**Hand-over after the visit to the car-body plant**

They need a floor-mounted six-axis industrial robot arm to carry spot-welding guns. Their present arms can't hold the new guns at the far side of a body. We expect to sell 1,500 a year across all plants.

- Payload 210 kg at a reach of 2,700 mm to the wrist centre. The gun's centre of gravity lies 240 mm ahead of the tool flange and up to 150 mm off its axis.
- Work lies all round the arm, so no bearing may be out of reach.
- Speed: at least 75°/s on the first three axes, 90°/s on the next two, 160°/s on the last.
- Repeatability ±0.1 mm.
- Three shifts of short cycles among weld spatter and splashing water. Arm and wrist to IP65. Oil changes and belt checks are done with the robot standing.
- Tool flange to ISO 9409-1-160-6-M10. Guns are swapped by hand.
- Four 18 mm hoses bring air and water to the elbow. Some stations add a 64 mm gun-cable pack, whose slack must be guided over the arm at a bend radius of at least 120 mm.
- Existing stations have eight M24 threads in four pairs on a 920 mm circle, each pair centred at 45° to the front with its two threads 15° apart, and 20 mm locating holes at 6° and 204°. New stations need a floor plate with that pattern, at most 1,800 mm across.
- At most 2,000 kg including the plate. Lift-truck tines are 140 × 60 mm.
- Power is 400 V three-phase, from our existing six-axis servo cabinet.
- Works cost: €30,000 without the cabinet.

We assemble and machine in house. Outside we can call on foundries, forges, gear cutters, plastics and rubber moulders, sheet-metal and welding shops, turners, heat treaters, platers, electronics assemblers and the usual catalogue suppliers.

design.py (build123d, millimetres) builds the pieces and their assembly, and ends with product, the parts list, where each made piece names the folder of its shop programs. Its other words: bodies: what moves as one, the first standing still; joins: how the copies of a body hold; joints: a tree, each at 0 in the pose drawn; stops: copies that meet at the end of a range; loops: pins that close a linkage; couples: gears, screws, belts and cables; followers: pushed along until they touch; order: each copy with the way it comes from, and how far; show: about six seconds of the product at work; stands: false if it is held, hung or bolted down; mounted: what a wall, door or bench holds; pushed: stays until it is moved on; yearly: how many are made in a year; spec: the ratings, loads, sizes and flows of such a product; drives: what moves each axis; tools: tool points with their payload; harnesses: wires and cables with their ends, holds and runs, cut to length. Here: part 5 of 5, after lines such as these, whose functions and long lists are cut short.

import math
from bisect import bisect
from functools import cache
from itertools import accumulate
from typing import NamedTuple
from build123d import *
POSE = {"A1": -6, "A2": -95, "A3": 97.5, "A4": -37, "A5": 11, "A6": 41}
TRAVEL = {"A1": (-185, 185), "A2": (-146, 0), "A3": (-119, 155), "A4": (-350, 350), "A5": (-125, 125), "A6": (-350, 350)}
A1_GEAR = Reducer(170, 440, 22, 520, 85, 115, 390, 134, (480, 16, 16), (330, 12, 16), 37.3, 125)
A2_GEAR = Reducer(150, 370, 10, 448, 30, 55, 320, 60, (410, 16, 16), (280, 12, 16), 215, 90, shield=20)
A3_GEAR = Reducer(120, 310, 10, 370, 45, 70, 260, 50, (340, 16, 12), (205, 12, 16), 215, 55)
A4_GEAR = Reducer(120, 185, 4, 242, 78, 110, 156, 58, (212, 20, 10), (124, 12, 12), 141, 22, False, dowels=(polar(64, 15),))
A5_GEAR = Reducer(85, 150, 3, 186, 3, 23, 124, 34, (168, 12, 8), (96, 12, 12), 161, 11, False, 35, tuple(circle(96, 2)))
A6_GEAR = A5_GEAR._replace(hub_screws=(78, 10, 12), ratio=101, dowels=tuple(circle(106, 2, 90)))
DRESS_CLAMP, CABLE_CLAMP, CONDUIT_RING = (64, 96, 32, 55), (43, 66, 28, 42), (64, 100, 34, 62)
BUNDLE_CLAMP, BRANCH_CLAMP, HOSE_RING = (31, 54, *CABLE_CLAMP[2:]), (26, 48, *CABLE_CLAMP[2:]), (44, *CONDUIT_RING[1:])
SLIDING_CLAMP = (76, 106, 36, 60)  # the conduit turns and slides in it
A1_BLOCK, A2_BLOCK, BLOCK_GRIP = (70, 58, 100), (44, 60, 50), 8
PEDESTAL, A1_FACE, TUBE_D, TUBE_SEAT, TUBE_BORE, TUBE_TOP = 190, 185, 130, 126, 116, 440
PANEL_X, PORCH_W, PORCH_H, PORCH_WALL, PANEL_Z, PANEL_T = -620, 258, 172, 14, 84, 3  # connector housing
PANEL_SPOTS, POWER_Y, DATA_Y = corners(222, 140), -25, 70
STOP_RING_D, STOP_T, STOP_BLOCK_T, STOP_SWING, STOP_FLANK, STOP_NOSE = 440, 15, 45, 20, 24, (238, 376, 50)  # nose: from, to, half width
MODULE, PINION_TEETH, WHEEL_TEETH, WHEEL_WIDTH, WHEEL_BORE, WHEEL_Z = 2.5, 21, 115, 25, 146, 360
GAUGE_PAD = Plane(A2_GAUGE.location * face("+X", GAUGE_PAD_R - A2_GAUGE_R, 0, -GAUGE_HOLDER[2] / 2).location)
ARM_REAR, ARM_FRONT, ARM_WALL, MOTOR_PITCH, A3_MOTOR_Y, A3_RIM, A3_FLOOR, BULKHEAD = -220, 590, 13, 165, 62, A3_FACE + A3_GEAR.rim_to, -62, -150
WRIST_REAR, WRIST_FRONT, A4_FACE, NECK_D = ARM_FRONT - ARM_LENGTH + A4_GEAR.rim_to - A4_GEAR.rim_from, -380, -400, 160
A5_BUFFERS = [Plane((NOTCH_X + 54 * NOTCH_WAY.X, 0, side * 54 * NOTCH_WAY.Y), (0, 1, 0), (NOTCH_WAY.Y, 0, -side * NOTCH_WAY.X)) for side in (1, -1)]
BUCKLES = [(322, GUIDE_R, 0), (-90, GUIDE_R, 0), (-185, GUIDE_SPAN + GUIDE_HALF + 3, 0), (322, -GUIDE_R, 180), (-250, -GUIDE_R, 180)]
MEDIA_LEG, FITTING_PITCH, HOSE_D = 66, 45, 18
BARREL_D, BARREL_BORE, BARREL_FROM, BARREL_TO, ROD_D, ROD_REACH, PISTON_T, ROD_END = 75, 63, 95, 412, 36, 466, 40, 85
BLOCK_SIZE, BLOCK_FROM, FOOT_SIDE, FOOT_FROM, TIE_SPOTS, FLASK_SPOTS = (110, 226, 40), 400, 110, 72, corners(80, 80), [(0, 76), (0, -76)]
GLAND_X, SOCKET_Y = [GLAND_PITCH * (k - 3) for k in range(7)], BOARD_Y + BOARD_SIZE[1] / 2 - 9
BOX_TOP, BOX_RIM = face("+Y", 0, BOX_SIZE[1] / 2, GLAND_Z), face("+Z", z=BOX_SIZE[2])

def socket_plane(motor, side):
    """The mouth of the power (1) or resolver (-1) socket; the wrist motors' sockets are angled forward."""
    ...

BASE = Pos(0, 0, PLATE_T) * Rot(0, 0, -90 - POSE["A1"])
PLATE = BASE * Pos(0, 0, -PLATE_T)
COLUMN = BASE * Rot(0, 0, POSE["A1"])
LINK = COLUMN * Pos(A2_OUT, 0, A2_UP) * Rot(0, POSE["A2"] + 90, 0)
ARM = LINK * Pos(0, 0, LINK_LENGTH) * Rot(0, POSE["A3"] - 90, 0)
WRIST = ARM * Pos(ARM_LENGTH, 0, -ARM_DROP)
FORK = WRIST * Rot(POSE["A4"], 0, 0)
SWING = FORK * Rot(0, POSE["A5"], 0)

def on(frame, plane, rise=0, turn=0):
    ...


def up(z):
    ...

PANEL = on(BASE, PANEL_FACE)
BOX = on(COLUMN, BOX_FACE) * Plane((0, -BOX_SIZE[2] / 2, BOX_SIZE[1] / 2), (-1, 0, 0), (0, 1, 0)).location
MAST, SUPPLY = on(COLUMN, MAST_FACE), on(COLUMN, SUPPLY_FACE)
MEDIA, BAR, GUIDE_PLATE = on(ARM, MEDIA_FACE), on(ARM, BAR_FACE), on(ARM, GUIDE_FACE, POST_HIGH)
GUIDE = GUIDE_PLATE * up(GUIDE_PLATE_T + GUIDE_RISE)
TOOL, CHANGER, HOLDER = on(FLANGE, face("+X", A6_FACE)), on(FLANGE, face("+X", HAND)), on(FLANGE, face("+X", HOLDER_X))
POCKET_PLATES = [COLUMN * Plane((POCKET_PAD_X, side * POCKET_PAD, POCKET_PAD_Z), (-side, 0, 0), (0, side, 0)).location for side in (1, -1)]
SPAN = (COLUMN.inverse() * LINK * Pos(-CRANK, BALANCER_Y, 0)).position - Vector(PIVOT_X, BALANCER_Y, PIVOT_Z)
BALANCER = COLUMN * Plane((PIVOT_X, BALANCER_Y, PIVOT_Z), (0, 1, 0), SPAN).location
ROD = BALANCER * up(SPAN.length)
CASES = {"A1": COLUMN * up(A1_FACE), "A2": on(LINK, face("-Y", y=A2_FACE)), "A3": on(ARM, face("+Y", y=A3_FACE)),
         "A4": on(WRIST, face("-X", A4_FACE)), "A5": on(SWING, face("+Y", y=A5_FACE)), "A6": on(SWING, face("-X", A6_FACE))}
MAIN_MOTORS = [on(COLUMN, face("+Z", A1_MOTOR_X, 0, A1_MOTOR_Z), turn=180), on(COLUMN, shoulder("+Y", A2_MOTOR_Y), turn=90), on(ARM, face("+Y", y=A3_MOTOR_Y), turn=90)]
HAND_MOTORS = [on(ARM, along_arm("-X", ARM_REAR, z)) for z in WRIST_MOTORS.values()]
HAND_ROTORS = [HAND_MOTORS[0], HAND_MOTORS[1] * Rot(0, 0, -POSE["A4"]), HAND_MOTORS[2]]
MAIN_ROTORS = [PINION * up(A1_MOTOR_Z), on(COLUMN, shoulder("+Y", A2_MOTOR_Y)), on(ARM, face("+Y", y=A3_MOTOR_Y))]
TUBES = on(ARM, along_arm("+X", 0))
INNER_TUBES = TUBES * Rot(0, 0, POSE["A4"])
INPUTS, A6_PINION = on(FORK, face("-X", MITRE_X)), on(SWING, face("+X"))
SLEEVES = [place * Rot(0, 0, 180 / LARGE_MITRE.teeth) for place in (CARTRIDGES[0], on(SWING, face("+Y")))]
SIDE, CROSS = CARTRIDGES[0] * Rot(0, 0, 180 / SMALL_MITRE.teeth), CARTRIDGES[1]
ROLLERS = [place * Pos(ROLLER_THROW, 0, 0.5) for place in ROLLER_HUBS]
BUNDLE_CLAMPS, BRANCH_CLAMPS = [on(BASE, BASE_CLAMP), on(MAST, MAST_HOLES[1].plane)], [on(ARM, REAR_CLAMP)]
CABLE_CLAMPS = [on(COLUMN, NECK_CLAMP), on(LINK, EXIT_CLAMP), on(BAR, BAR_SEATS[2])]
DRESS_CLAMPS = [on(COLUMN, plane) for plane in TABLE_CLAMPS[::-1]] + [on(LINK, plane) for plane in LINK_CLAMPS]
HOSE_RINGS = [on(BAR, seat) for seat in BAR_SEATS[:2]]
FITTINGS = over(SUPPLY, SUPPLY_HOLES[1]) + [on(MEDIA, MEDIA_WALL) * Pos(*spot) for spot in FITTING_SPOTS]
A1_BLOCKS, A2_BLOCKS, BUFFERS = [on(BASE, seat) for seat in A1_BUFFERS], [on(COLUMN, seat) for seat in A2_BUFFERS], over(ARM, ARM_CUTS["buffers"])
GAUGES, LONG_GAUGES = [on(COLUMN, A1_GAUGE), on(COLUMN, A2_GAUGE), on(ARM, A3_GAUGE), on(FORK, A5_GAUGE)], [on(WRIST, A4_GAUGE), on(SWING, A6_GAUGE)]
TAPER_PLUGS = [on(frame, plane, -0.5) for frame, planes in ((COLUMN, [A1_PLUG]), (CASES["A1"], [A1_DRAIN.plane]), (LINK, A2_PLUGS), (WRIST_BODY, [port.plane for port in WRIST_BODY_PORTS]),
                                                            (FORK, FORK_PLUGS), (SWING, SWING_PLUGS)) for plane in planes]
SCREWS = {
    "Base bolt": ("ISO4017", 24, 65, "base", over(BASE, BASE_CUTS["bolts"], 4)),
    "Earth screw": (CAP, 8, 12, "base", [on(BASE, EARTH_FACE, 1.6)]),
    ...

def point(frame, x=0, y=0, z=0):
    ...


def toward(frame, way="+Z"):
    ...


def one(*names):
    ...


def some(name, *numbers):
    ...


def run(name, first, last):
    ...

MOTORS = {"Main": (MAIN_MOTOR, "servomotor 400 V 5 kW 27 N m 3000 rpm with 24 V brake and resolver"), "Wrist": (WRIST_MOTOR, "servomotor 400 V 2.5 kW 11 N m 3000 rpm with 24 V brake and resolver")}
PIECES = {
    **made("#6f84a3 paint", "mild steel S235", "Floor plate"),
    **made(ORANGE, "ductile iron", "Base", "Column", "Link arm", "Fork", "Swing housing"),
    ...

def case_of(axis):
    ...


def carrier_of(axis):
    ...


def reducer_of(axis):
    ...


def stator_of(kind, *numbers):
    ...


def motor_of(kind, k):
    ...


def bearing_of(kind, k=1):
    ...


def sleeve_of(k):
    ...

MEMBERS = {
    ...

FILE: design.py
    "column": [*one("Column", "A1 seal", "A2 seal", "Lid gasket", "Stop pin", "Shoulder band", "Cable mast", "Supply bracket", "Resolver box", "Resolver board", "Resolver lid", "Pivot pin", "Probe cap"),
               "Gauge holder-1", *case_of("A1"), *carrier_of("A2"), *stator_of("Main", 1, 2), *some("Pocket plate", 1, 2), *some("Fork pocket", 1, 2), *run("Gland", 1, 7), *run("Fitting", 1, 4),
               *run("Fitting nut", 1, 4), "Bundle clamp-2", "Cable clamp-1", *some("Conduit clamp", 1, 2), *some("Clamp nut", 1, 2), *some("A2 buffer", 1, 2), *some("Gauge cartridge", 1, 2),
               *some("Taper plug", 1, 2), *some("Thread cap", 1, 2), "Eye bearing inner-1"],
    "A1 centre": one("A1 input", "Centre gear"),
    "A1 rotor": one("Main motor rotor", "A1 pinion"),
    "A2 rotor": ["Main motor rotor-2", "A2 input-1"],
    "link": ["Link arm-1", "Pivot pin-2", *case_of("A2"), *carrier_of("A3"), "Cable clamp-2", "Conduit clamp-3", "Conduit guide-1", *some("Oil plug", 1, 2), *some("Taper plug", 3, 4),
             "Eye bearing inner-2"],
    "balancer": [*one("Balancer foot", "Eye bearing outer", "Balancer barrel", "Balancer head", "Rod seal", "Barrel O-ring", "Filling coupling", "Balancer cover", "Bellows"),
                 *one("Rod guide", "Guide O-ring", "Rod wiper", "Back-up ring", "Pressure gauge", "Bursting disc"), *some("Accumulator", 1, 2), *run("Tie nut", 1, 4)],
    "piston": [*one("Piston rod", "Piston seal", "Rod end"), "Eye bearing outer-2"],
    "arm": [*one("Arm housing", "A3 seal", "A4 belt", "A6 belt", "Tube bearing outer", "Wrist body", "A4 seal", "Guide plate", "Guide tray", "Guide lid", "Media plate", "Junction box", "Hose bar"),
            *case_of("A3"), *case_of("A4"), *stator_of("Main", 3), *stator_of("Wrist", 1, 2, 3), *run("Guide post", 1, 4), *run("Buckle", 1, len(BUCKLES)), *run("Fitting", 5, 8),
            *run("Fitting nut", 5, 8), "Cable clamp-3", *one("Branch clamp", "Conduit ring", "Hose ring"), *run("Clamp nut", 3, 8), *some("Buffer", 1, 2), "Gauge cartridge-3",
            *one("Long gauge cartridge", "Reducer lid", "Lid seal", "Core cap"), *some("Taper plug", 5, 6), *some("Belt hatch", 1, 2), *some("Hatch gasket", 1, 2), *some("Retainer washer", 1, 2)],
    "A3 rotor": ["Main motor rotor-3", "A3 input-1"],
    "A4 rotor": one("Wrist motor rotor", "Motor pulley", "Motor washer"),
    "A4 shaft": one("A4 drive tube", "A4 pulley", "Pulley key", "Tube bearing inner", "Tube needle bearing", "A4 input"),
    "fork": [*one("Fork", "Side cover", "Fork cap", "A5 wrist belt", "A6 wrist belt", "Swing bearing inner", "Bearing spacer"), *carrier_of("A4"), *carrier_of("A5"),
             *some("Input bearing outer", 1, 2), *some("Bearing cartridge", 1, 2), *some("Sleeve bearing outer", 1, 2), *some("Bore circlip", 1, 2), "Oil plug-3", "Gauge cartridge-4",
             *one("Centring plug", "Bore seal", "Input seal", "Spigot O-ring"), *run("Carrier dowel", 1, 3), *some("Sleeve seal", 1, 2), *some("Cartridge O-ring", 1, 2), *some("Taper plug", 7, 8),
             *one("Cover gasket", "Cap gasket", "Roller spacer"), *some("Roller hub", 1, 2), *some("Wrist buffer", 1, 2)],
    "A6 roller": ["Roller-1"],
    "A5 roller": ["Roller-2"],
    "A5 rotor": ["Wrist motor rotor-2", *one("A5 drive tube", "A5 input shaft", "Small mitre gear", "Short key", "Long key", "Tube thrust washer", "Shaft circlip"), *some("Thrust washer", 1, 4)],
    "A5 side": [*one("Side shaft", "Pulley washer", "Wide thrust washer"), "Large pulley-2", "Small mitre gear-2", "Thrust washer-2", *some("Short key", 2, 3)],
    "A5 cross": [*one("Cross shaft", "Large pulley", "A5 input"), "Pulley washer-2", "Short key-4", "Long key-2", "Thrust washer-3", "Wide thrust washer-2", "Shaft circlip-2"],
    "swing": [*one("Swing housing", "Swing bearing outer", "A5 seal", "Pinion bearing outer", "Nose circlip"), *case_of("A5"), *case_of("A6"), "Long gauge cartridge-2", *some("Taper plug", 9, 10)],
    "A6 rotor": ["Wrist motor rotor-3", "A6 motor pulley-1", "Motor washer-2"],
    "A6 shaft": [*one("A6 drive tube", "A6 pulley", "A6 input shaft", "Large mitre gear", "Gear key", "Tube key", "Shaft seal"), "Pulley key-2", *some("Input bearing inner", 1, 2),
                 *some("Needle bearing", 1, 2)],
    "A6 side": sleeve_of(1),
    "A6 cross": sleeve_of(2),
    "A6 pinion": ["Pinion shaft-1", "Large mitre gear-4", "Gear key-4", "Long key-3", *one("A6 input", "Pinion bearing inner", "Pinion circlip")],
    "flange": [*one("Tool flange", "Flange plug", "Flange cover", "Flange pin", "Tool changer", "Holder arm", "Holder cap", "Holder tube"), *carrier_of("A6"), *some("Carrier dowel", 4, 5)]}
BODIES = {name: copies + [copy for kind, row in SCREWS.items() if row[3] == name for copy in run(kind, 1, len(row[4]))] for name, copies in MEMBERS.items()}

# Dowels (m6), keys (in P9 seats) and the rubber rims of seals are tight by their tolerances, and are drawn at their nominal sizes
PRESSED = {"Floor plate-1": one("Locating pin", "Diamond pin"), "Base-1": one("Guard tube", "Zero post"), "Column-1": one("A1 seal", "Stop pin"),
           "Balancer foot-1": one("Eye bearing outer"), "Rod end-1": ["Eye bearing outer-2"], "Balancer head-1": one("Rod guide"),
           "A2 carrier-1": one("A2 seal"), "Arm housing-1": one("A3 seal", "Tube bearing outer", "Core cap"), "Wrist body-1": one("A4 seal"),
           "A4 pin ring-1": one("Reducer lid"), "Reducer lid-1": one("Lid seal"), "A4 carrier-1": one("Bore seal", "Input seal"), "Fork-1": run("Carrier dowel", 1, 3),
           "A4 drive tube-1": one("A4 pulley", "Tube bearing inner", "Tube needle bearing"), "A6 drive tube-1": one("A6 pulley"),
           "A6 input shaft-1": [*one("Large mitre gear", "Tube key", "Shaft seal"), *some("Input bearing inner", 1, 2), *some("Needle bearing", 1, 2)],
           "A5 input shaft-1": one("Small mitre gear", "Long key"), "Side shaft-1": ["Small mitre gear-2", "Large pulley-2"], "Cross shaft-1": one("Large pulley"),
           "Pinion shaft-1": ["Large mitre gear-4", "Pinion bearing inner-1"], "Swing housing-1": one("Swing bearing outer", "A5 seal", "Pinion bearing outer"),
           "Tool flange-1": [*one("Flange pin", "Flange plug"), *some("Carrier dowel", 4, 5)],
           **{f"Bearing cartridge-{k}": [f"Sleeve bearing outer-{k}", f"Sleeve seal-{k}"] for k in (1, 2)},
           **{f"Bevel sleeve-{k}": [copy for copy in sleeve_of(k)[1:] if "key" not in copy] for k in (1, 2)}}
JOINS = [*([copy, seat, "press"] for seat, copies in PRESSED.items() for copy in copies),
         *([f"Fork pocket-{k}", f"Pocket plate-{k}", "weld"] for k in (1, 2)), ["Holder tube-1", "Holder arm-1", "weld"], ["Stop block-1", "Trailing stop-1", "weld"],  # MAG welds
         ["Probe cap-1", "Resolver lid-1", "snap"],
         ["Flange cover-1", "Tool flange-1", "glue"],  # self-adhesive
         ["Bellows-1", "Rod guide-1", "glue"],
         *([copy, shell, "snap"] for copy in run("Buckle", 1, len(BUCKLES)) for shell in one("Guide tray", "Guide lid"))]


def hinge(name, parent, frame, way="+Z", moves=None):
    joint = {"name": name, "type": "hinge", "on": parent, "moves": moves or name, "at": point(frame), "axis": toward(frame, way)}
    return joint | ({"range": [end - POSE[name] for end in TRAVEL[name]]} if name in TRAVEL else {})


# The ranges of A1 to A6 are the controller's. Buffers lie 1 to 4 degrees past those of A1, A2, A3 and A5; A4 and A6 have none.
JOINTS = [hinge("A1", "base", CASES["A1"], "+Z", "column"), hinge("A2", "column", LINK, "+Y", "link"), hinge("A3", "link", ARM * Pos(0, A3_RIM), "+Y", "arm"),
          hinge("A4", "arm", WRIST * Pos(WRIST_REAR, 0), "+X", "fork"), hinge("A5", "fork", FORK, "+Y", "swing"), hinge("A6", "swing", TOOL, "+Z", "flange"),
          hinge("trailing stop", "base", BASE * up(PEDESTAL)) | {"range": [-STOP_SWING, STOP_SWING]},
          hinge("A1 centre", "column", COLUMN * up(WHEEL_Z)), hinge("A1 rotor", "column", MAIN_ROTORS[0]), hinge("A2 rotor", "column", MAIN_ROTORS[1]), hinge("A3 rotor", "arm", MAIN_ROTORS[2]),
          hinge("balancer", "column", BALANCER, "+X"),
          {"name": "piston", "type": "slide", "on": "balancer", "moves": "piston", "at": point(BALANCER, z=BLOCK_FROM), "axis": toward(BALANCER),
           "range": [BARREL_FROM + PISTON_T + ROD_REACH - SPAN.length, BARREL_TO + ROD_REACH - SPAN.length]},
          hinge("A4 shaft", "arm", TUBES * up(BULKHEAD)), hinge("A4 rotor", "arm", HAND_ROTORS[0], "-Z"),
          hinge("A5 cross", "fork", CROSS), hinge("A5 side", "fork", SIDE), hinge("A5 rotor", "fork", INPUTS),
          hinge("A6 pinion", "swing", A6_PINION), hinge("A6 cross", "swing", SLEEVES[1]), hinge("A6 side", "fork", SLEEVES[0]), hinge("A6 shaft", "fork", INPUTS),
          hinge("A6 rotor", "arm", HAND_ROTORS[2]), hinge("A6 roller", "fork", ROLLERS[0]), hinge("A5 roller", "fork", ROLLERS[1])]


def geared(follows, drive, ratio, *between, **more):
    return {"follows": follows, "drive": drive, "ratio": ratio, "between": list(between), **more}


def belted(follows, drive, band, *between):
    return {"follows": follows, "drive": drive, "belt": band, "between": list(between)}


# The shafts of A5 and A6 are counted from the fork; the controller adds the turns of the axes before them to their motors
COUPLES = [geared("A1 centre", "A1", -A1_GEAR.ratio, "A1 input-1", "A1 carrier-1", unit=True), geared("A1 rotor", "A1 centre", -WHEEL_TEETH / PINION_TEETH, "A1 pinion-1", "Centre gear-1"),
           geared("A2 rotor", "A2", -A2_GEAR.ratio, "A2 input-1", "A2 pin ring-1", unit=True), geared("A3 rotor", "A3", -A3_GEAR.ratio, "A3 input-1", "A3 eccentric shaft-1", unit=True),
           geared("A4 shaft", "A4", -A4_GEAR.ratio, "A4 input-1", "A4 carrier-1", unit=True), belted("A4 rotor", "A4 shaft", "A4 belt-1", "Motor pulley-1", "A4 pulley-1"),
           geared("A5 cross", "A5", A5_GEAR.ratio + 1, "A5 input-1", "A5 pin ring-1", unit=True), belted("A5 side", "A5 cross", "A5 wrist belt-1", "Large pulley-2", "Large pulley-1"),
           geared("A5 rotor", "A5 side", -1, "Small mitre gear-1", "Small mitre gear-2"),
           geared("A6 pinion", "A6", -A6_GEAR.ratio, "A6 input-1", "A6 carrier-1", unit=True), geared("A6 cross", "A6 pinion", -1, "Large mitre gear-3", "Large mitre gear-4"),
           belted("A6 side", "A6 cross", "A6 wrist belt-1", "Sleeve pulley-1", "Sleeve pulley-2"), geared("A6 shaft", "A6 side", -1, "Large mitre gear-1", "Large mitre gear-2"),
           belted("A6 rotor", "A6 shaft", "A6 belt-1", "A6 motor pulley-1", "A6 pulley-1"),
           belted("A6 roller", "A6 side", "A6 wrist belt-1", "Roller-1", "Sleeve pulley-1") | {"crossed": True},  # the rollers run on the belts' backs
           belted("A5 roller", "A5 cross", "A5 wrist belt-1", "Roller-2", "Large pulley-1") | {"crossed": True}]


def put(copies, frame, way="+Z", travel=60):
    return {"put": [copies] if isinstance(copies, str) else copies, "from": toward(frame, way), "travel": travel}


def lead(copies, frame, *moves):
    """Several straight moves, each a way and a length, from the place outward."""
    return {"put": copies, "path": [[round(length * v, 4) for v in toward(frame, way)] for way, length in moves]}


def tighten(name, first=1, last=None):
    _, _, length, _, places = SCREWS[name]
    return put(run(name, first, last or len(places)), places[first - 1], travel=length + 5)


def group(name, steps, frame, way, travel):
    return [{"group": name, "steps": steps}, put(f"@{name}", frame, way, travel)]


def lay(*copies):
    return {"put": list(copies)}


def wind(copy):
    """An endless belt is slipped slack over its pulleys"""
    return {"put": [copy], "in_place": "wound"}


def sprung(copy):
    """A circlip or a sealing ring is sprung into its groove."""
    return {"put": [copy], "in_place": "opened"}


def cartridge_steps(k):
    """A bevel sleeve with its gear and bearings in its cartridge."""
    frame = SLEEVES[k - 1]
    return [lay(f"Bevel sleeve-{k}"), put(f"Needle bearing-{2 * k + 1}", frame, "-Z"), put(f"Needle bearing-{2 * k + 2}", frame), put(f"Shaft seal-{k + 1}", frame),
            put(f"Gear key-{k + 1}", frame, "+X"), put(f"Large mitre gear-{k + 1}", frame, "-Z"), put(bearing_of("Sleeve", k), frame, travel=80), put(f"Bearing cartridge-{k}", frame, travel=80),
            sprung(f"Bore circlip-{k}"), put(f"Sleeve seal-{k}", frame), sprung(f"Cartridge O-ring-{k}"), put(f"Pulley key-{k + 2}", frame, "+X"), put(f"Sleeve pulley-{k}", frame)]


def plugged(*numbers):
    return [put(f"Taper plug-{k}", TAPER_PLUGS[k - 1], travel=20) for k in numbers]


def buffer_steps(axis, places):
    return [step for k, place in enumerate(places, 1) for step in (put(f"{axis} buffer-{k}", place, travel=20), put(f"{axis} buffer screw-{k}", place, travel=A1_BLOCK[2] + 20 if axis == "A1" else 100))]


BASE_STEPS = [lay("Base-1"), put("Guard tube-1", BASE), *buffer_steps("A1", A1_BLOCKS), *group("trailing stop", [lay("Trailing stop-1"), put("Stop block-1", BASE)], BASE, "+Z", 300),
              put("Bundle clamp-1", BUNDLE_CLAMPS[0], travel=160), tighten("Base clamp screw"), put("Base skirt-1", BASE, travel=400),
              *(step for k, place in enumerate(SCREWS["Skirt screw"][4], 1) for step in (put(f"Skirt washer-{k}", place, travel=20), tighten("Skirt screw", k, k))),
              put("Zero post-1", BASE), put("Earth washer-1", BASE), tighten("Earth screw")]
TURNTABLE_STEPS = [lay("Column-1"), put("A1 seal-1", COLUMN, "-Z", 140), put("Stop pin-1", COLUMN, "-Z", 100),
                   *group("A1 reducer", [lay(*reducer_of("A1")), *plugged(2), put("Centre gear-1", COLUMN), tighten("Centre gear screw")], COLUMN, "-Z", 120), tighten("A1 case screw"),
                   *group("base", BASE_STEPS, BASE, "-Z", 300), tighten("A1 carrier screw")]
LINK_STEPS = [lay("Link arm-1"), put(reducer_of("A2"), LINK, "+Y", 120), tighten("A2 case screw"), put("A2 seal-1", LINK, "+Y"), put(some("Oil plug", 1, 2), LINK, "-Y"), *plugged(3, 4),
              put(["Cable clamp-2", "Conduit clamp-3", "Conduit guide-1"], LINK, "-Y"), tighten("Link clamp screw")]
HEAD_STEPS = [lay("Balancer head-1"), *group("rod guide", [lay("Rod guide-1"), *map(sprung, one("Rod seal", "Rod wiper", "Guide O-ring"))], BALANCER, "-Z", 80),
              put(some("Accumulator", 1, 2), BALANCER, "-Z"), tighten("Passage plug", 1, 1), tighten("Passage plug", 2, 2), put("Bursting disc-1", BALANCER),
              put(one("Filling coupling", "Pressure gauge"), BALANCER)]
BALANCER_STEPS = [lay("Balancer foot-1"), put(bearing_of("Eye", 1), BALANCER, "+X", 90), put("Balancer barrel-1", BALANCER), sprung("Back-up ring-1"), sprung("Barrel O-ring-1"),
                  *group("piston", [lay("Piston rod-1"), sprung("Piston seal-1")], BALANCER, "+Z", 330), *group("balancer head", HEAD_STEPS, BALANCER, "+Z", 450),
                  tighten("Tie rod"), put(run("Tie nut", 1, 4), BALANCER), put("Bellows-1", BALANCER, travel=130), put("Rod end-1", BALANCER), put(bearing_of("Eye", 2), BALANCER, "+X", 90),
                  put("Balancer cover-1", BALANCER, "-X", 130), tighten("Balancer cover screw", 1, 2), tighten("Balancer cover screw", 3, 4)]
TUBE_STEPS = [lay("A4 drive tube-1"), put(bearing_of("Tube"), TUBES, "-Z"), put("Tube needle bearing-1", TUBES, "-Z"), put("Pulley key-1", TUBES, "+X"), put("A4 pulley-1", TUBES, "-Z"),
              put("A6 drive tube-1", TUBES, travel=800), put("Pulley key-2", INNER_TUBES, "+X"), put("A6 pulley-1", TUBES, "-Z")]


def wrist_motor_steps(axis, k, wheel, washer):
    frame = HAND_MOTORS[k - 1]
    return group(f"{axis} motor", [lay(*motor_of("Wrist", k)), put(wheel, frame, "-Z"), put(washer, frame, "-Z"), tighten(f"{axis} pulley screw")], frame, "+Z", 100)


ARM_STEPS = [lay("Arm housing-1"), put("A3 seal-1", ARM, "-Y", 80), put(reducer_of("A3"), ARM, "-Y", 200), tighten("A3 case screw"), put(some("Buffer", 1, 2), ARM, "-Y"),
             tighten("A3 buffer screw"), put("Gauge cartridge-3", GAUGES[2], travel=32), put(motor_of("Main", 3), ARM, "+Y", 120), tighten("A3 motor screw"),
             *group("drive tubes", TUBE_STEPS, ARM, "-X", 820),
             *[lead(some("Retainer washer", k), ARM, ("-X", 2), ("+Z", aside), ("-X", 12), ("-Z", aside), ("-X", 60)) for k, aside in ((1, -4), (2, 4))],  # round the pulley's flange
             tighten("Retainer screw"), wind("A4 belt-1"), wind("A6 belt-1"),
             *wrist_motor_steps("A4", 1, "Motor pulley-1", "Motor washer-1"), *wrist_motor_steps("A6", 3, "A6 motor pulley-1", "Motor washer-2"),
             *group("A5 motor", [lay(*motor_of("Wrist", 2)), lead(one("Tube thrust washer"), INNER_TUBES, ("+X", 1.5), ("+Z", 60)), put("A5 drive tube-1", ARM, "+X"), tighten("Tube set screw")], ARM, "-X", 740),
             tighten("Wrist motor screw"), put(some("Hatch gasket", 1, 2), ARM, "+Y"), put(some("Belt hatch", 1, 2), ARM, "+Y"), tighten("Hatch screw"),
             put(one("Core cap", "Branch clamp"), ARM, "+Y"), tighten("Rear clamp screw")]
INPUT_STEPS = [lay("A6 input shaft-1"), put(bearing_of("Input", 1), INPUTS, "-Z", 110), put("Bearing spacer-1", INPUTS, travel=290), put(bearing_of("Input", 2), INPUTS, travel=240), put("Needle bearing-1", INPUTS, "-Z"),
               put("Needle bearing-2", INPUTS), put("Shaft seal-1", INPUTS), put("Gear key-1", INPUTS, "+X"), put("Large mitre gear-1", INPUTS, "-Z"),
               *group("A5 input", [lay("A5 input shaft-1"), put("Short key-1", INPUTS, "+X"), put("Small mitre gear-1", INPUTS, "-Z"), put("Thrust washer-1", INPUTS, travel=440)], INPUTS, "-Z", 450),
               put("Thrust washer-4", INPUTS), sprung("Shaft circlip-1")]
PINION_STEPS = [lay("Pinion shaft-1"), put(bearing_of("Pinion"), A6_PINION, travel=110), sprung("Pinion circlip-1"), put(["Gear key-4", "Long key-3"], A6_PINION, "+X"),
                put("Large mitre gear-4", A6_PINION, "-Z")]
SWING_STEPS = [lay("Swing housing-1"), put(bearing_of("Swing"), SWING, "+Y"), put("A5 seal-1", SWING, "+Y"), put(reducer_of("A5"), SWING, "-Y", 80), tighten("A5 case screw"),
               *group("A6 pinion", PINION_STEPS, SWING, "+X", 170), sprung("Nose circlip-1"), put(reducer_of("A6"), SWING, "+X", 90), tighten("A6 case screw"),
               *group("tool flange", [lay("Tool flange-1"), put(some("Carrier dowel", 4, 5), TOOL, "-Z")], TOOL, "+Z", 60), tighten("Flange screw"),
               put(one("Flange pin", "Flange plug"), TOOL), put("Flange cover-1", TOOL), *plugged(9, 10), put("Long gauge cartridge-2", LONG_GAUGES[1])]
WRIST_STEPS = [lay("Fork-1"), *(put(f"Wrist buffer-{k}", on(FORK, plane), travel=20) for k, plane in enumerate(A5_BUFFERS, 1)), *plugged(7, 8),
               *group("input shafts", INPUT_STEPS, INPUTS, "+Z", 210), put("Carrier dowel-1", INPUTS),
               # The wrist screws really go in last, from the front, with A4 turned until each is clear of the fork
               *group("wrist body", [lay("Wrist body-1"), put("A4 seal-1", WRIST, "+X"), *plugged(5, 6), tighten("Wrist screw")], WRIST, "-X", 300),
               *group("A4 reducer", [lay(*reducer_of("A4")), put("Bore seal-1", WRIST, "+X"), put("Input seal-1", WRIST, "+X"), sprung("Spigot O-ring-1")], WRIST, "-X", 280), tighten("A4 carrier screw"),
               put("Reducer lid-1", WRIST, "-X", 160), put("Lid seal-1", WRIST, "-X", 160), put("Long gauge cartridge-1", LONG_GAUGES[0]), put(["Tube key-1", "Long key-1"], INPUTS, "+X"),
               *group("swing", SWING_STEPS, FORK, "+X", 240), put("Centring plug-1", FORK, "-Y"), put(some("Carrier dowel", 2, 3), FORK, "-Y"), tighten("A5 carrier screw"),
               put("Gauge cartridge-4", GAUGES[3]), put("Cap gasket-1", FORK, "-Y"), put("Fork cap-1", FORK, "-Y"), tighten("Cap screw"),
               *group("side cartridge", [*cartridge_steps(1), *group("side shaft", [lay("Side shaft-1"), put("Short key-2", SIDE, "+X"), put("Small mitre gear-2", SIDE, "-Z"),
                                                                                    put("Thrust washer-2", SIDE, travel=130)], SIDE, "-Z", 140),
                                         put("Wide thrust washer-1", SIDE), put("Short key-3", SIDE, "+X"), put("Large pulley-2", SIDE), put("Pulley washer-1", SIDE), tighten("Side pulley screw")], FORK, "+Y", 130),
               *group("cross cartridge", [*cartridge_steps(2), *group("cross shaft", [lay("Cross shaft-1"), sprung("Shaft circlip-2"), put("Thrust washer-3", CROSS, travel=130)], CROSS, "-Z", 140),
                                          put("Wide thrust washer-2", CROSS), put(["Short key-4", "Long key-2"], CROSS, "+X"), put("Large pulley-1", CROSS),
                                          put("Pulley washer-2", CROSS), tighten("Cross pulley screw")], FORK, "+Y", 260),
               tighten("Cartridge screw"), wind("A6 wrist belt-1"), put(one("Roller hub", "Roller"), FORK, "+Y"), tighten("A6 roller screw"),
               wind("A5 wrist belt-1"), put("Roller spacer-1", FORK, "+Y"), put(["Roller hub-2", "Roller-2"], FORK, "+Y"), tighten("A5 roller screw"),
               put("Cover gasket-1", FORK, "+Y"), put("Side cover-1", FORK, "+Y"), tighten("Cover screw"), put("Oil plug-3", FORK, "+Y")]
ORDER = [lay("Floor plate-1"), put(run("Anchor", 1, 12), PLATE), put(run("Anchor washer", 1, 12), PLATE), put(run("Anchor nut", 1, 12), PLATE), put(one("Locating pin", "Diamond pin"), PLATE),
         *group("turntable", TURNTABLE_STEPS, BASE, "+Z", 80),
         *(lead(some(name, 2 * k + 1, 2 * k + 2), BASE * Rot(0, 0, 45 + 90 * k), ("+Z", 90), ("+X", 400)) for name in ("Base washer", "Base bolt") for k in range(4)),
         put("Gauge cartridge-1", GAUGES[0]), put("Gauge holder-1", on(COLUMN, GAUGE_PAD)), tighten("Gauge holder screw"), put("Gauge cartridge-2", GAUGES[1], travel=32),
         *plugged(1), put(some("Thread cap", 1, 2), COLUMN, "+Y"), *buffer_steps("A2", A2_BLOCKS),
         put(["Cable clamp-1", *some("Conduit clamp", 1, 2)], COLUMN), tighten("Column clamp screw"),
         *group("mast", [lay("Cable mast-1"), put("Bundle clamp-2", MAST, "+Y"), tighten("Mast clamp screw"), put(some("Clamp nut", 1, 2), MAST, "-Y")], COLUMN, "+Z", 60),
         *group("supply", [lay("Supply bracket-1"), put(run("Fitting", 1, 4), FITTINGS[0]), put(run("Fitting nut", 1, 4), FITTINGS[0], "-Z")], COLUMN, "+Z", 60), tighten("Bracket screw"),
         *group("resolver box", [lay("Resolver box-1"), put(run("Gland", 1, 7), BOX, "+Y"), put("Resolver board-1", BOX), tighten("Board screw")], COLUMN, "+Z", 60), tighten("Box screw"),
         put("Shoulder band-1", COLUMN, "-Y", 90), *(tighten("Band screw", k, k) for k in (1, 2, 3)),
         *group("link", LINK_STEPS, COLUMN, "-Y", 120), tighten("A2 carrier screw"), put(motor_of("Main", 2), COLUMN, "+Y", 320), tighten("A2 motor screw"),
         *group("A1 motor", [lay(*motor_of("Main", 1)), put("A1 pinion-1", COLUMN, "-Z"), tighten("Pinion screw")], COLUMN, "+Z", 400), tighten("A1 motor screw"),
         {"group": "balancer", "steps": BALANCER_STEPS},
         put("@balancer", BALANCER * Rot(25, 0, 0), "-Z", 700) | {"turn": {"at": point(ROD), "axis": toward(BALANCER, "+X"), "angle": 25}},
         put(some("Pivot pin", 1, 2), COLUMN, "-Y", 140), tighten("Pivot screw"), tighten("Crank screw"),
         *group("arm", ARM_STEPS, ARM, "+Y", 100), tighten("A3 carrier screw"),
         *group("media plate", [lay("Media plate-1"), put(run("Fitting", 5, 8), FITTINGS[4]), put(run("Fitting nut", 5, 8), FITTINGS[4], "-Z"), put("Junction box-1", MEDIA),
                                tighten("Junction screw")], MEDIA, "+X", 120), tighten("Media plate screw"),
         *group("wrist", WRIST_STEPS, WRIST, "+X", 150),
         *group("hose bar", [lay("Hose bar-1"), put([*one("Conduit ring", "Hose ring"), "Cable clamp-3"], BAR), tighten("Bar clamp screw"), put(run("Clamp nut", 3, 8), BAR, "-Z")], BAR, "+Z", 60),
         tighten("Bar screw"),
         *group("panel", [lay("Connector panel-1"), put(one("Motor socket", "Data socket"), PANEL), tighten("Socket screw"), put("Socket nut-1", PANEL, "-Z")], PANEL, "+Z", 60),
         tighten("Panel screw"), put("Lid gasket-1", BOX), put("Resolver lid-1", BOX), tighten("Lid screw"), put("Probe cap-1", BOX),
         put(run("Guide post", 1, 4), GUIDE), put("Guide plate-1", GUIDE), tighten("Post screw"), put("Guide tray-1", GUIDE), tighten("Guide screw"), put("Guide lid-1", GUIDE),
         put(run("Buckle", 1, 3), GUIDE, "+Y"), put(some("Buckle", 4, 5), GUIDE, "-Y"),
         *(step for k, place in enumerate(POCKET_PLATES, 1) for step in (*group(f"pocket {k}", [lay(f"Pocket plate-{k}"), put(f"Fork pocket-{k}", place)], place, "+Z", 60),
                                                                         tighten("Pocket screw", 4 * k - 3, 4 * k))),
         *group("holder", [lay("Holder arm-1"), put("Holder tube-1", HOLDER, "+X")], HOLDER, "+X", 120), put("Holder cap-1", HOLDER, "-X", 120), tighten("Holder screw"),
         put("Tool changer-1", CHANGER), tighten("Changer screw")]

# ---- Wiring
# The controller stands in a cabinet of its own, with the six inverters, the brake output and the stop circuit that cuts them.
# Rails: 3 x 400 V from each inverter through the motor socket; over a working cycle 9.5 A to A1, A2 and A3 and 5 A to A4, A5 and A6,
#   at standstill torque 16 A and 6.5 A, and for a second nearly three times that;
#   24 V, 0.9 A and 0.6 A, to each brake in its motor's cable; 24 V, 0.3 A, through the data socket to the resolver board,
#   which makes 12 V for the excitation and 3.3 V for its logic.
# Earth: a core to each motor, whose flange sits on bare metal, and the earth screw on the base for the cell's bonding lead.
# Inputs: each motor's resolver and thermistor reach J1 to J6 of that board by a cable of their own; J7 reports over RS-422.
# Screens: those of the signal cables end all round in the glands of the resolver box, whose machined foot earths it; those of the motor cables in the shells of their plugs.
# A1: the cables lie loose side by side for 700 along the axis, which is 265 degrees a metre; all are torsion cables with spiral screens, for 360.
DATA_CORES, HOSE_COLOURS = ["+24V", "GND", "RX_P", "RX_N", "TX_P", "TX_N"], ("white", "blue", "green", "red")
CORE_COLOURS = ("white", "brown", "green", "yellow", "grey", "pink", "blue", "red")
AXES = range(1, 7)


def resolver_nets(k):
    return ["EXC_P", "EXC_N", f"SIN{k}_P", f"SIN{k}_N", f"COS{k}_P", f"COS{k}_N", f"TEMP{k}", "GND"]


def way_in(frame, *spots):
    return [point(frame, *spot) for spot in spots]


def motor_end(k, side):
    kind, place = ("Main", MAIN_MOTORS[k - 1]) if k < 4 else ("Wrist", HAND_MOTORS[k - 4])
    socket = on(place, socket_plane(MOTORS[kind][0], side))
    return {"on": f"{kind} motor housing-{(k - 1) % 3 + 1}", "by": "M23 6" if side > 0 else "M23 12", "at": point(socket), "out": toward(socket), "keyed": "cut length and axis label"}


def held_in(name, clamps, sizes):
    return {f"{name} {k}": {"by": f"{name}-{k}", "at": point(place, z=sizes[3]), "along": toward(place, "+X")} for k, place in enumerate(clamps, 1)}


def gland_holds(*numbers):
    return {f"gland {k}": {"by": f"Gland-{k}", "at": point(on(BOX, BOX_TOP), GLAND_X[k - 1], 0, 9), "along": toward(BOX, "+Y")} for k in numbers}


def board_ends(*numbers):
    return {f"J{k}": {"board": "Resolver board-1", "ref": f"J{k}", "fitted_in_place": True, "keyed": "its own gland"} for k in numbers}


def breakout(frame, spot, along):
    return {"at": point(frame, *spot), "along": toward(frame, along)}


def motor_cable(k):
    size, d, amps, brake = (2.5, 10.5, 9.5, 0.9) if k < 4 else (1.5, 9.5, 5, 0.6)
    cores = (("U", "black", amps), ("V", "brown", amps), ("PE", "green-yellow", 0), ("BRAKE_P", "red 0.5 mm2", brake), ("BRAKE_N", "blue 0.5 mm2", brake), ("W", "grey", amps))
    return {"kind": f"6x{size} screened robot cable, torsion grade", "d": d, "from": "X30", "to": f"XM{k}",
            "cores": [[f"{net}{k}", str(6 * k - 6 + pin), str(pin), colour, load] for pin, (net, colour, load) in enumerate(cores, 1)]}


def signal_cable(start, end, nets, pins, amps):
    return {"kind": f"{len(nets)}x0.25 screened robot cable, torsion grade, twisted pairs", "d": 6.8, "from": start, "to": end,
            "cores": [[net, str(k), str(pin), colour, amps] for k, (net, pin, colour) in enumerate(zip(nets, pins, CORE_COLOURS), 1)]}


def resolver_cable(k):
    return signal_cable(f"J{k}", f"XP{k}", resolver_nets(k), (10, 7, 1, 2, 11, 12, 8, 9), 0.05)


def hose_end(k):
    return {"on": "Supply bracket-1" if k < 5 else "Media plate-1", "drawn": f"Fitting-{k}", "by": "fitting", "at": point(FITTINGS[k - 1], z=42), "out": toward(FITTINGS[k - 1])}


def covered(cover, *via):
    return {"via": list(via), "cover": cover}


GLAND_TAIL = 40
CABLE_SET = {
    "name": "Cable set", "after": "Bar screw-1",

    "ends": {"X30": {"on": "Connector panel-1", "drawn": "Motor socket-1", "by": "heavy-duty 36", "amps": 16, "at": point(PANEL, POWER_Y, 0, PANEL_T - 16), "out": toward(PANEL, "-Z")},
             "X31": {"on": "Connector panel-1", "drawn": "Data socket-1", "by": "M23 12", "at": point(PANEL, DATA_Y, 0, PANEL_T - 14), "out": toward(PANEL, "-Z"), "fitted_in_place": True},
             **{f"XM{k}": motor_end(k, 1) for k in AXES}, **{f"XP{k}": motor_end(k, -1) for k in AXES[1:]}, **board_ends(*AXES[1:], 7)},
    "holds": {**held_in("Bundle clamp", BUNDLE_CLAMPS, BUNDLE_CLAMP), **held_in("Cable clamp", CABLE_CLAMPS, CABLE_CLAMP), **held_in("Branch clamp", BRANCH_CLAMPS, BRANCH_CLAMP),
              **gland_holds(*AXES[1:], 7), "resolvers": breakout(COLUMN, (-320, 121, 590), "+X"), "head": breakout(COLUMN, (110, 175, 505), (0.94, 0, -0.34)),
              "arm": breakout(ARM, (-50, 55, 215), (-0.8, 0.6, 0))},
    "runs": [["X30", 185, "Bundle clamp 1"], ["X31", 210, "Bundle clamp 1"],
             ["Bundle clamp 1", 1165, *way_in(BASE, (-300, 0, 66), (-130, 0, 40), (-22, 0, 100), (0, 0, 210), (0, 0, 500)), "Bundle clamp 2"],
             ["Bundle clamp 2", 720, *way_in(COLUMN, (-70, -10, 895), (-330, -35, 830), (-420, -35, 725)), "XM1"],
             ["Bundle clamp 2", 715, *way_in(COLUMN, (-60, -20, 878), (-290, -95, 790), (-374, -99, 650)), "gland 7", GLAND_TAIL, "J7"],
             covered("braid", "Bundle clamp 2", 680, *way_in(COLUMN, (-42, 60, 900), (-80, 118, 815), (-45, 135, 690), (25, 170, 580)), "head"),
             *([f"J{k}", GLAND_TAIL, f"gland {k}", 150 + 38 * k, *way_in(COLUMN, (-400, 20 - GLAND_X[k - 1], 585), (-385, 112, 590)), "resolvers"] for k in AXES[1:]),
             covered("braid", "resolvers", 465, *way_in(COLUMN, (-100, 124, 575)), "head"),
             ["head", 275, *way_in(COLUMN, (245, 220, 495)), "XM2"], ["head", 345, *way_in(COLUMN, (300, 205, 485)), "XP2"],
             covered("conduit 32", "head", 433, *way_in(COLUMN, (240, 160, 455), (312, 70, 438)), "Cable clamp 1",
                     1625, *way_in(COLUMN, (332, -215, 445), (400, -290, 490)), *way_in(LINK, (85, -285, -130), (45, -265, 150), (0, -295, 550), (-28, -350, 770), (-28, -418, 900)), "Cable clamp 2",
                     830, *way_in(ARM, (0, -455, 20), (120, -440, 125), (280, -320, 130)), "Cable clamp 3"),
             covered("braid", "Cable clamp 3", 480, *way_in(ARM, (265, -85, 145), (170, -65, 190), (60, -15, 205)), "arm"),
             ["arm", 315, *way_in(ARM, (-190, 105, 150)), "XM4"], ["arm", 275, *way_in(ARM, (-190, 100, 185)), "XP4"],
             covered("braid", "arm", 215, *way_in(ARM, (-150, 125, 195)), "Branch clamp 1"),
             ["Branch clamp 1", 545, *way_in(ARM, (-165, 138, -140), (-110, 165, -240)), "XM3"], ["Branch clamp 1", 715, *way_in(ARM, (-150, 130, -220), (-70, 195, -315)), "XP3"],
             *(["Branch clamp 1", length, point(ARM, -195, 122, z), plug] for plug, length, z in (("XP5", 230, 25), ("XM5", 295, -35), ("XP6", 400, -140), ("XM6", 465, -200)))],
    "cables": [*(motor_cable(k) for k in AXES), *(resolver_cable(k) for k in AXES[1:]), signal_cable("J7", "X31", DATA_CORES, AXES, 0.3)]}
A1_RESOLVER = {"name": "A1 resolver cable", "after": "Bar screw-1", "ends": {"XP1": motor_end(1, -1), **board_ends(1)}, "holds": gland_holds(1),
               "runs": [["J1", GLAND_TAIL, "gland 1", 170, point(COLUMN, -385, 55, 615), "XP1"]], "cables": [resolver_cable(1)]}
# Air and cooling water for the tool; each hose falls from the rings over the arm to its fitting
HOSE_WAYS = [(450, (380, -8, 136), (385, 55, 98), (395, 108, 18), (370, 150, -56)), (540, (390, 38, 154), (405, 95, 108), (418, 132, 10), (400, 141, -88)),
             (570, (420, 8, 120), (447, 80, 72), (460, 130, -16), (447, 138, -104), (400, 151, -166)), (610, (402, 6, 116), (422, 78, 68), (438, 128, -14), (423, 126, -118), (372, 98, -185))]
DRESS_PACK = {
    "name": "Dress pack",
    "ends": {f"fitting {k}": hose_end(k) for k in range(1, 9)},
    "holds": held_in("Conduit clamp", DRESS_CLAMPS[:3], DRESS_CLAMP) | held_in("Conduit ring", HOSE_RINGS[:1], CONDUIT_RING) | held_in("Hose ring", HOSE_RINGS[1:], HOSE_RING),
    "runs": [*([f"fitting {k}", length, "Conduit clamp 1"] for k, length in enumerate((225, 210, 210, 220), 1)),
             covered("blue conduit 48", "Conduit clamp 1", 985, *way_in(COLUMN, (56, 459, 405), (271, 414, 405), (412, 285, 405), (441, 98, 405)), "Conduit clamp 2",
                     885, *way_in(COLUMN, (420, -210, 405), (410, -330, 415)), *way_in(LINK, (50, -440, -257), (122, -450, -54)), "Conduit clamp 3",
                     1835, *way_in(LINK, (105, -456, 435), (78, -454, 792)), point(DRESS_CLAMPS[3], z=SLIDING_CLAMP[3]), *way_in(ARM, (75, -505, 20), (190, -520, 140), (372, -385, 150)), "Conduit ring 1"),
             ["Conduit ring 1", 95, "Hose ring 1"], *(["Hose ring 1", length, *way_in(ARM, *spots), f"fitting {k}"] for k, (length, *spots) in enumerate(HOSE_WAYS, 5))],
    "cables": [{"kind": f"{colour} PU hose", "d": HOSE_D, "from": f"fitting {k}", "to": f"fitting {k + 4}"} for k, colour in enumerate(HOSE_COLOURS, 1)]}
HARNESSES = [CABLE_SET, A1_RESOLVER, DRESS_PACK]


def drive(joint, kind, k, rated, peak, speed, **more):
    return {"joint": joint, "by": [f"{kind} motor stator-{k}", f"{kind} motor rotor-{k}"], "rated": rated, "peak": peak, "speed": speed, "brake": True, **more}


product = {
    "name": "Six-axis industrial robot, 210 kg at 2,700 mm",
    "yearly": 1500,
    "pieces": PIECES,
    "bodies": BODIES,
    "joins": JOINS,
    "joints": JOINTS,
    "loops": [{"between": ["piston", "link"], "at": point(ROD), "axis": toward(LINK, "+Y")}],
    "couples": COUPLES,
    "followers": [{"joint": "trailing stop", "between": ["Stop block-1", "Stop pin-1"], "pushed": True}],
    "stops": [{"joint": "trailing stop", "at": side * STOP_SWING, "between": ["Stop block-1", f"A1 buffer-{k}"]} for k, side in ((1, 1), (2, -1))],
    # A2 is asked for 11.7 kN m at full stretch. The counterbalancer, filled to 125 bar with the link upright, then stands at 200 bar
    # and pulls 42 kN on a lever of 188: it gives 7.9 kN m and leaves 3.8 to the drive. After a fast stroke the warm gas stands at 241 bar,
    "drives": [drive("A1", "Main", 1, 4400, 12000, 86), drive("A2", "Main", 2, 4900, 14000, 84), drive("A3", "Main", 3, 4400, 11000, 84), drive("A4", "Wrist", 1, 1400, 3500, 100),
               drive("A5", "Wrist", 2, 1200, 3000, 110, **{"with": "A4"}), drive("A6", "Wrist", 3, 850, 2500, 184, **{"with": "A5"})],
    "tools": [{"on": "Tool flange-1", "at": point(CHANGER), "payload_kg": 210}],
    "harnesses": HARNESSES,
    "order": ORDER,
    "show": [{"move": {"A1": 45, "A2": 40, "A3": -20, "A4": 37, "A5": 52, "A6": -40}, "seconds": 1.5},
             {"move": {"A1": 25, "A2": 52, "A3": -28, "A5": 48, "A6": -60}, "seconds": 0.8},
             {"move": {"A1": -20, "A2": 45, "A3": -5, "A5": 32, "A6": -105}, "seconds": 1},
             {"move": {"A1": -50, "A2": -25, "A3": -15, "A4": 127, "A5": -80, "A6": 110}, "seconds": 1.6},
             {"move": {"A1": 0, "A2": 0, "A3": 0, "A4": 0, "A5": 0, "A6": 0}, "seconds": 1.6}],
    "stands": False,
    "mounted": ["Floor plate-1", *run("Anchor", 1, 12)],
    # 1,267 kg of robot, 470 of floor plate, and an estimate of 70 for pockets, dress pack and changer
    "spec": {"grams": 1807000, "volts": 400, "mates": [["Tool flange-1", "PCD 160"], ["Base-1", "PCD 920"]],
             "ip": 65,  # of arm, wrist, motors and resolver box; the cable ways in base, column and link are open
             "loads": [{"on": "Tool flange-1", "newtons": 2060, "way": [0, 0, -1], "at": point(CHANGER)}, {"in": "Balancer barrel-1", "bar": 250}],
             "flows": [{"of": "oil", "bar": 250, "in": point(BALANCER, 0, 25, BLOCK_FROM - 20), "out": point(BALANCER, *spot, BLOCK_FROM - 60), "bore": 6} for spot in FLASK_SPOTS]}}
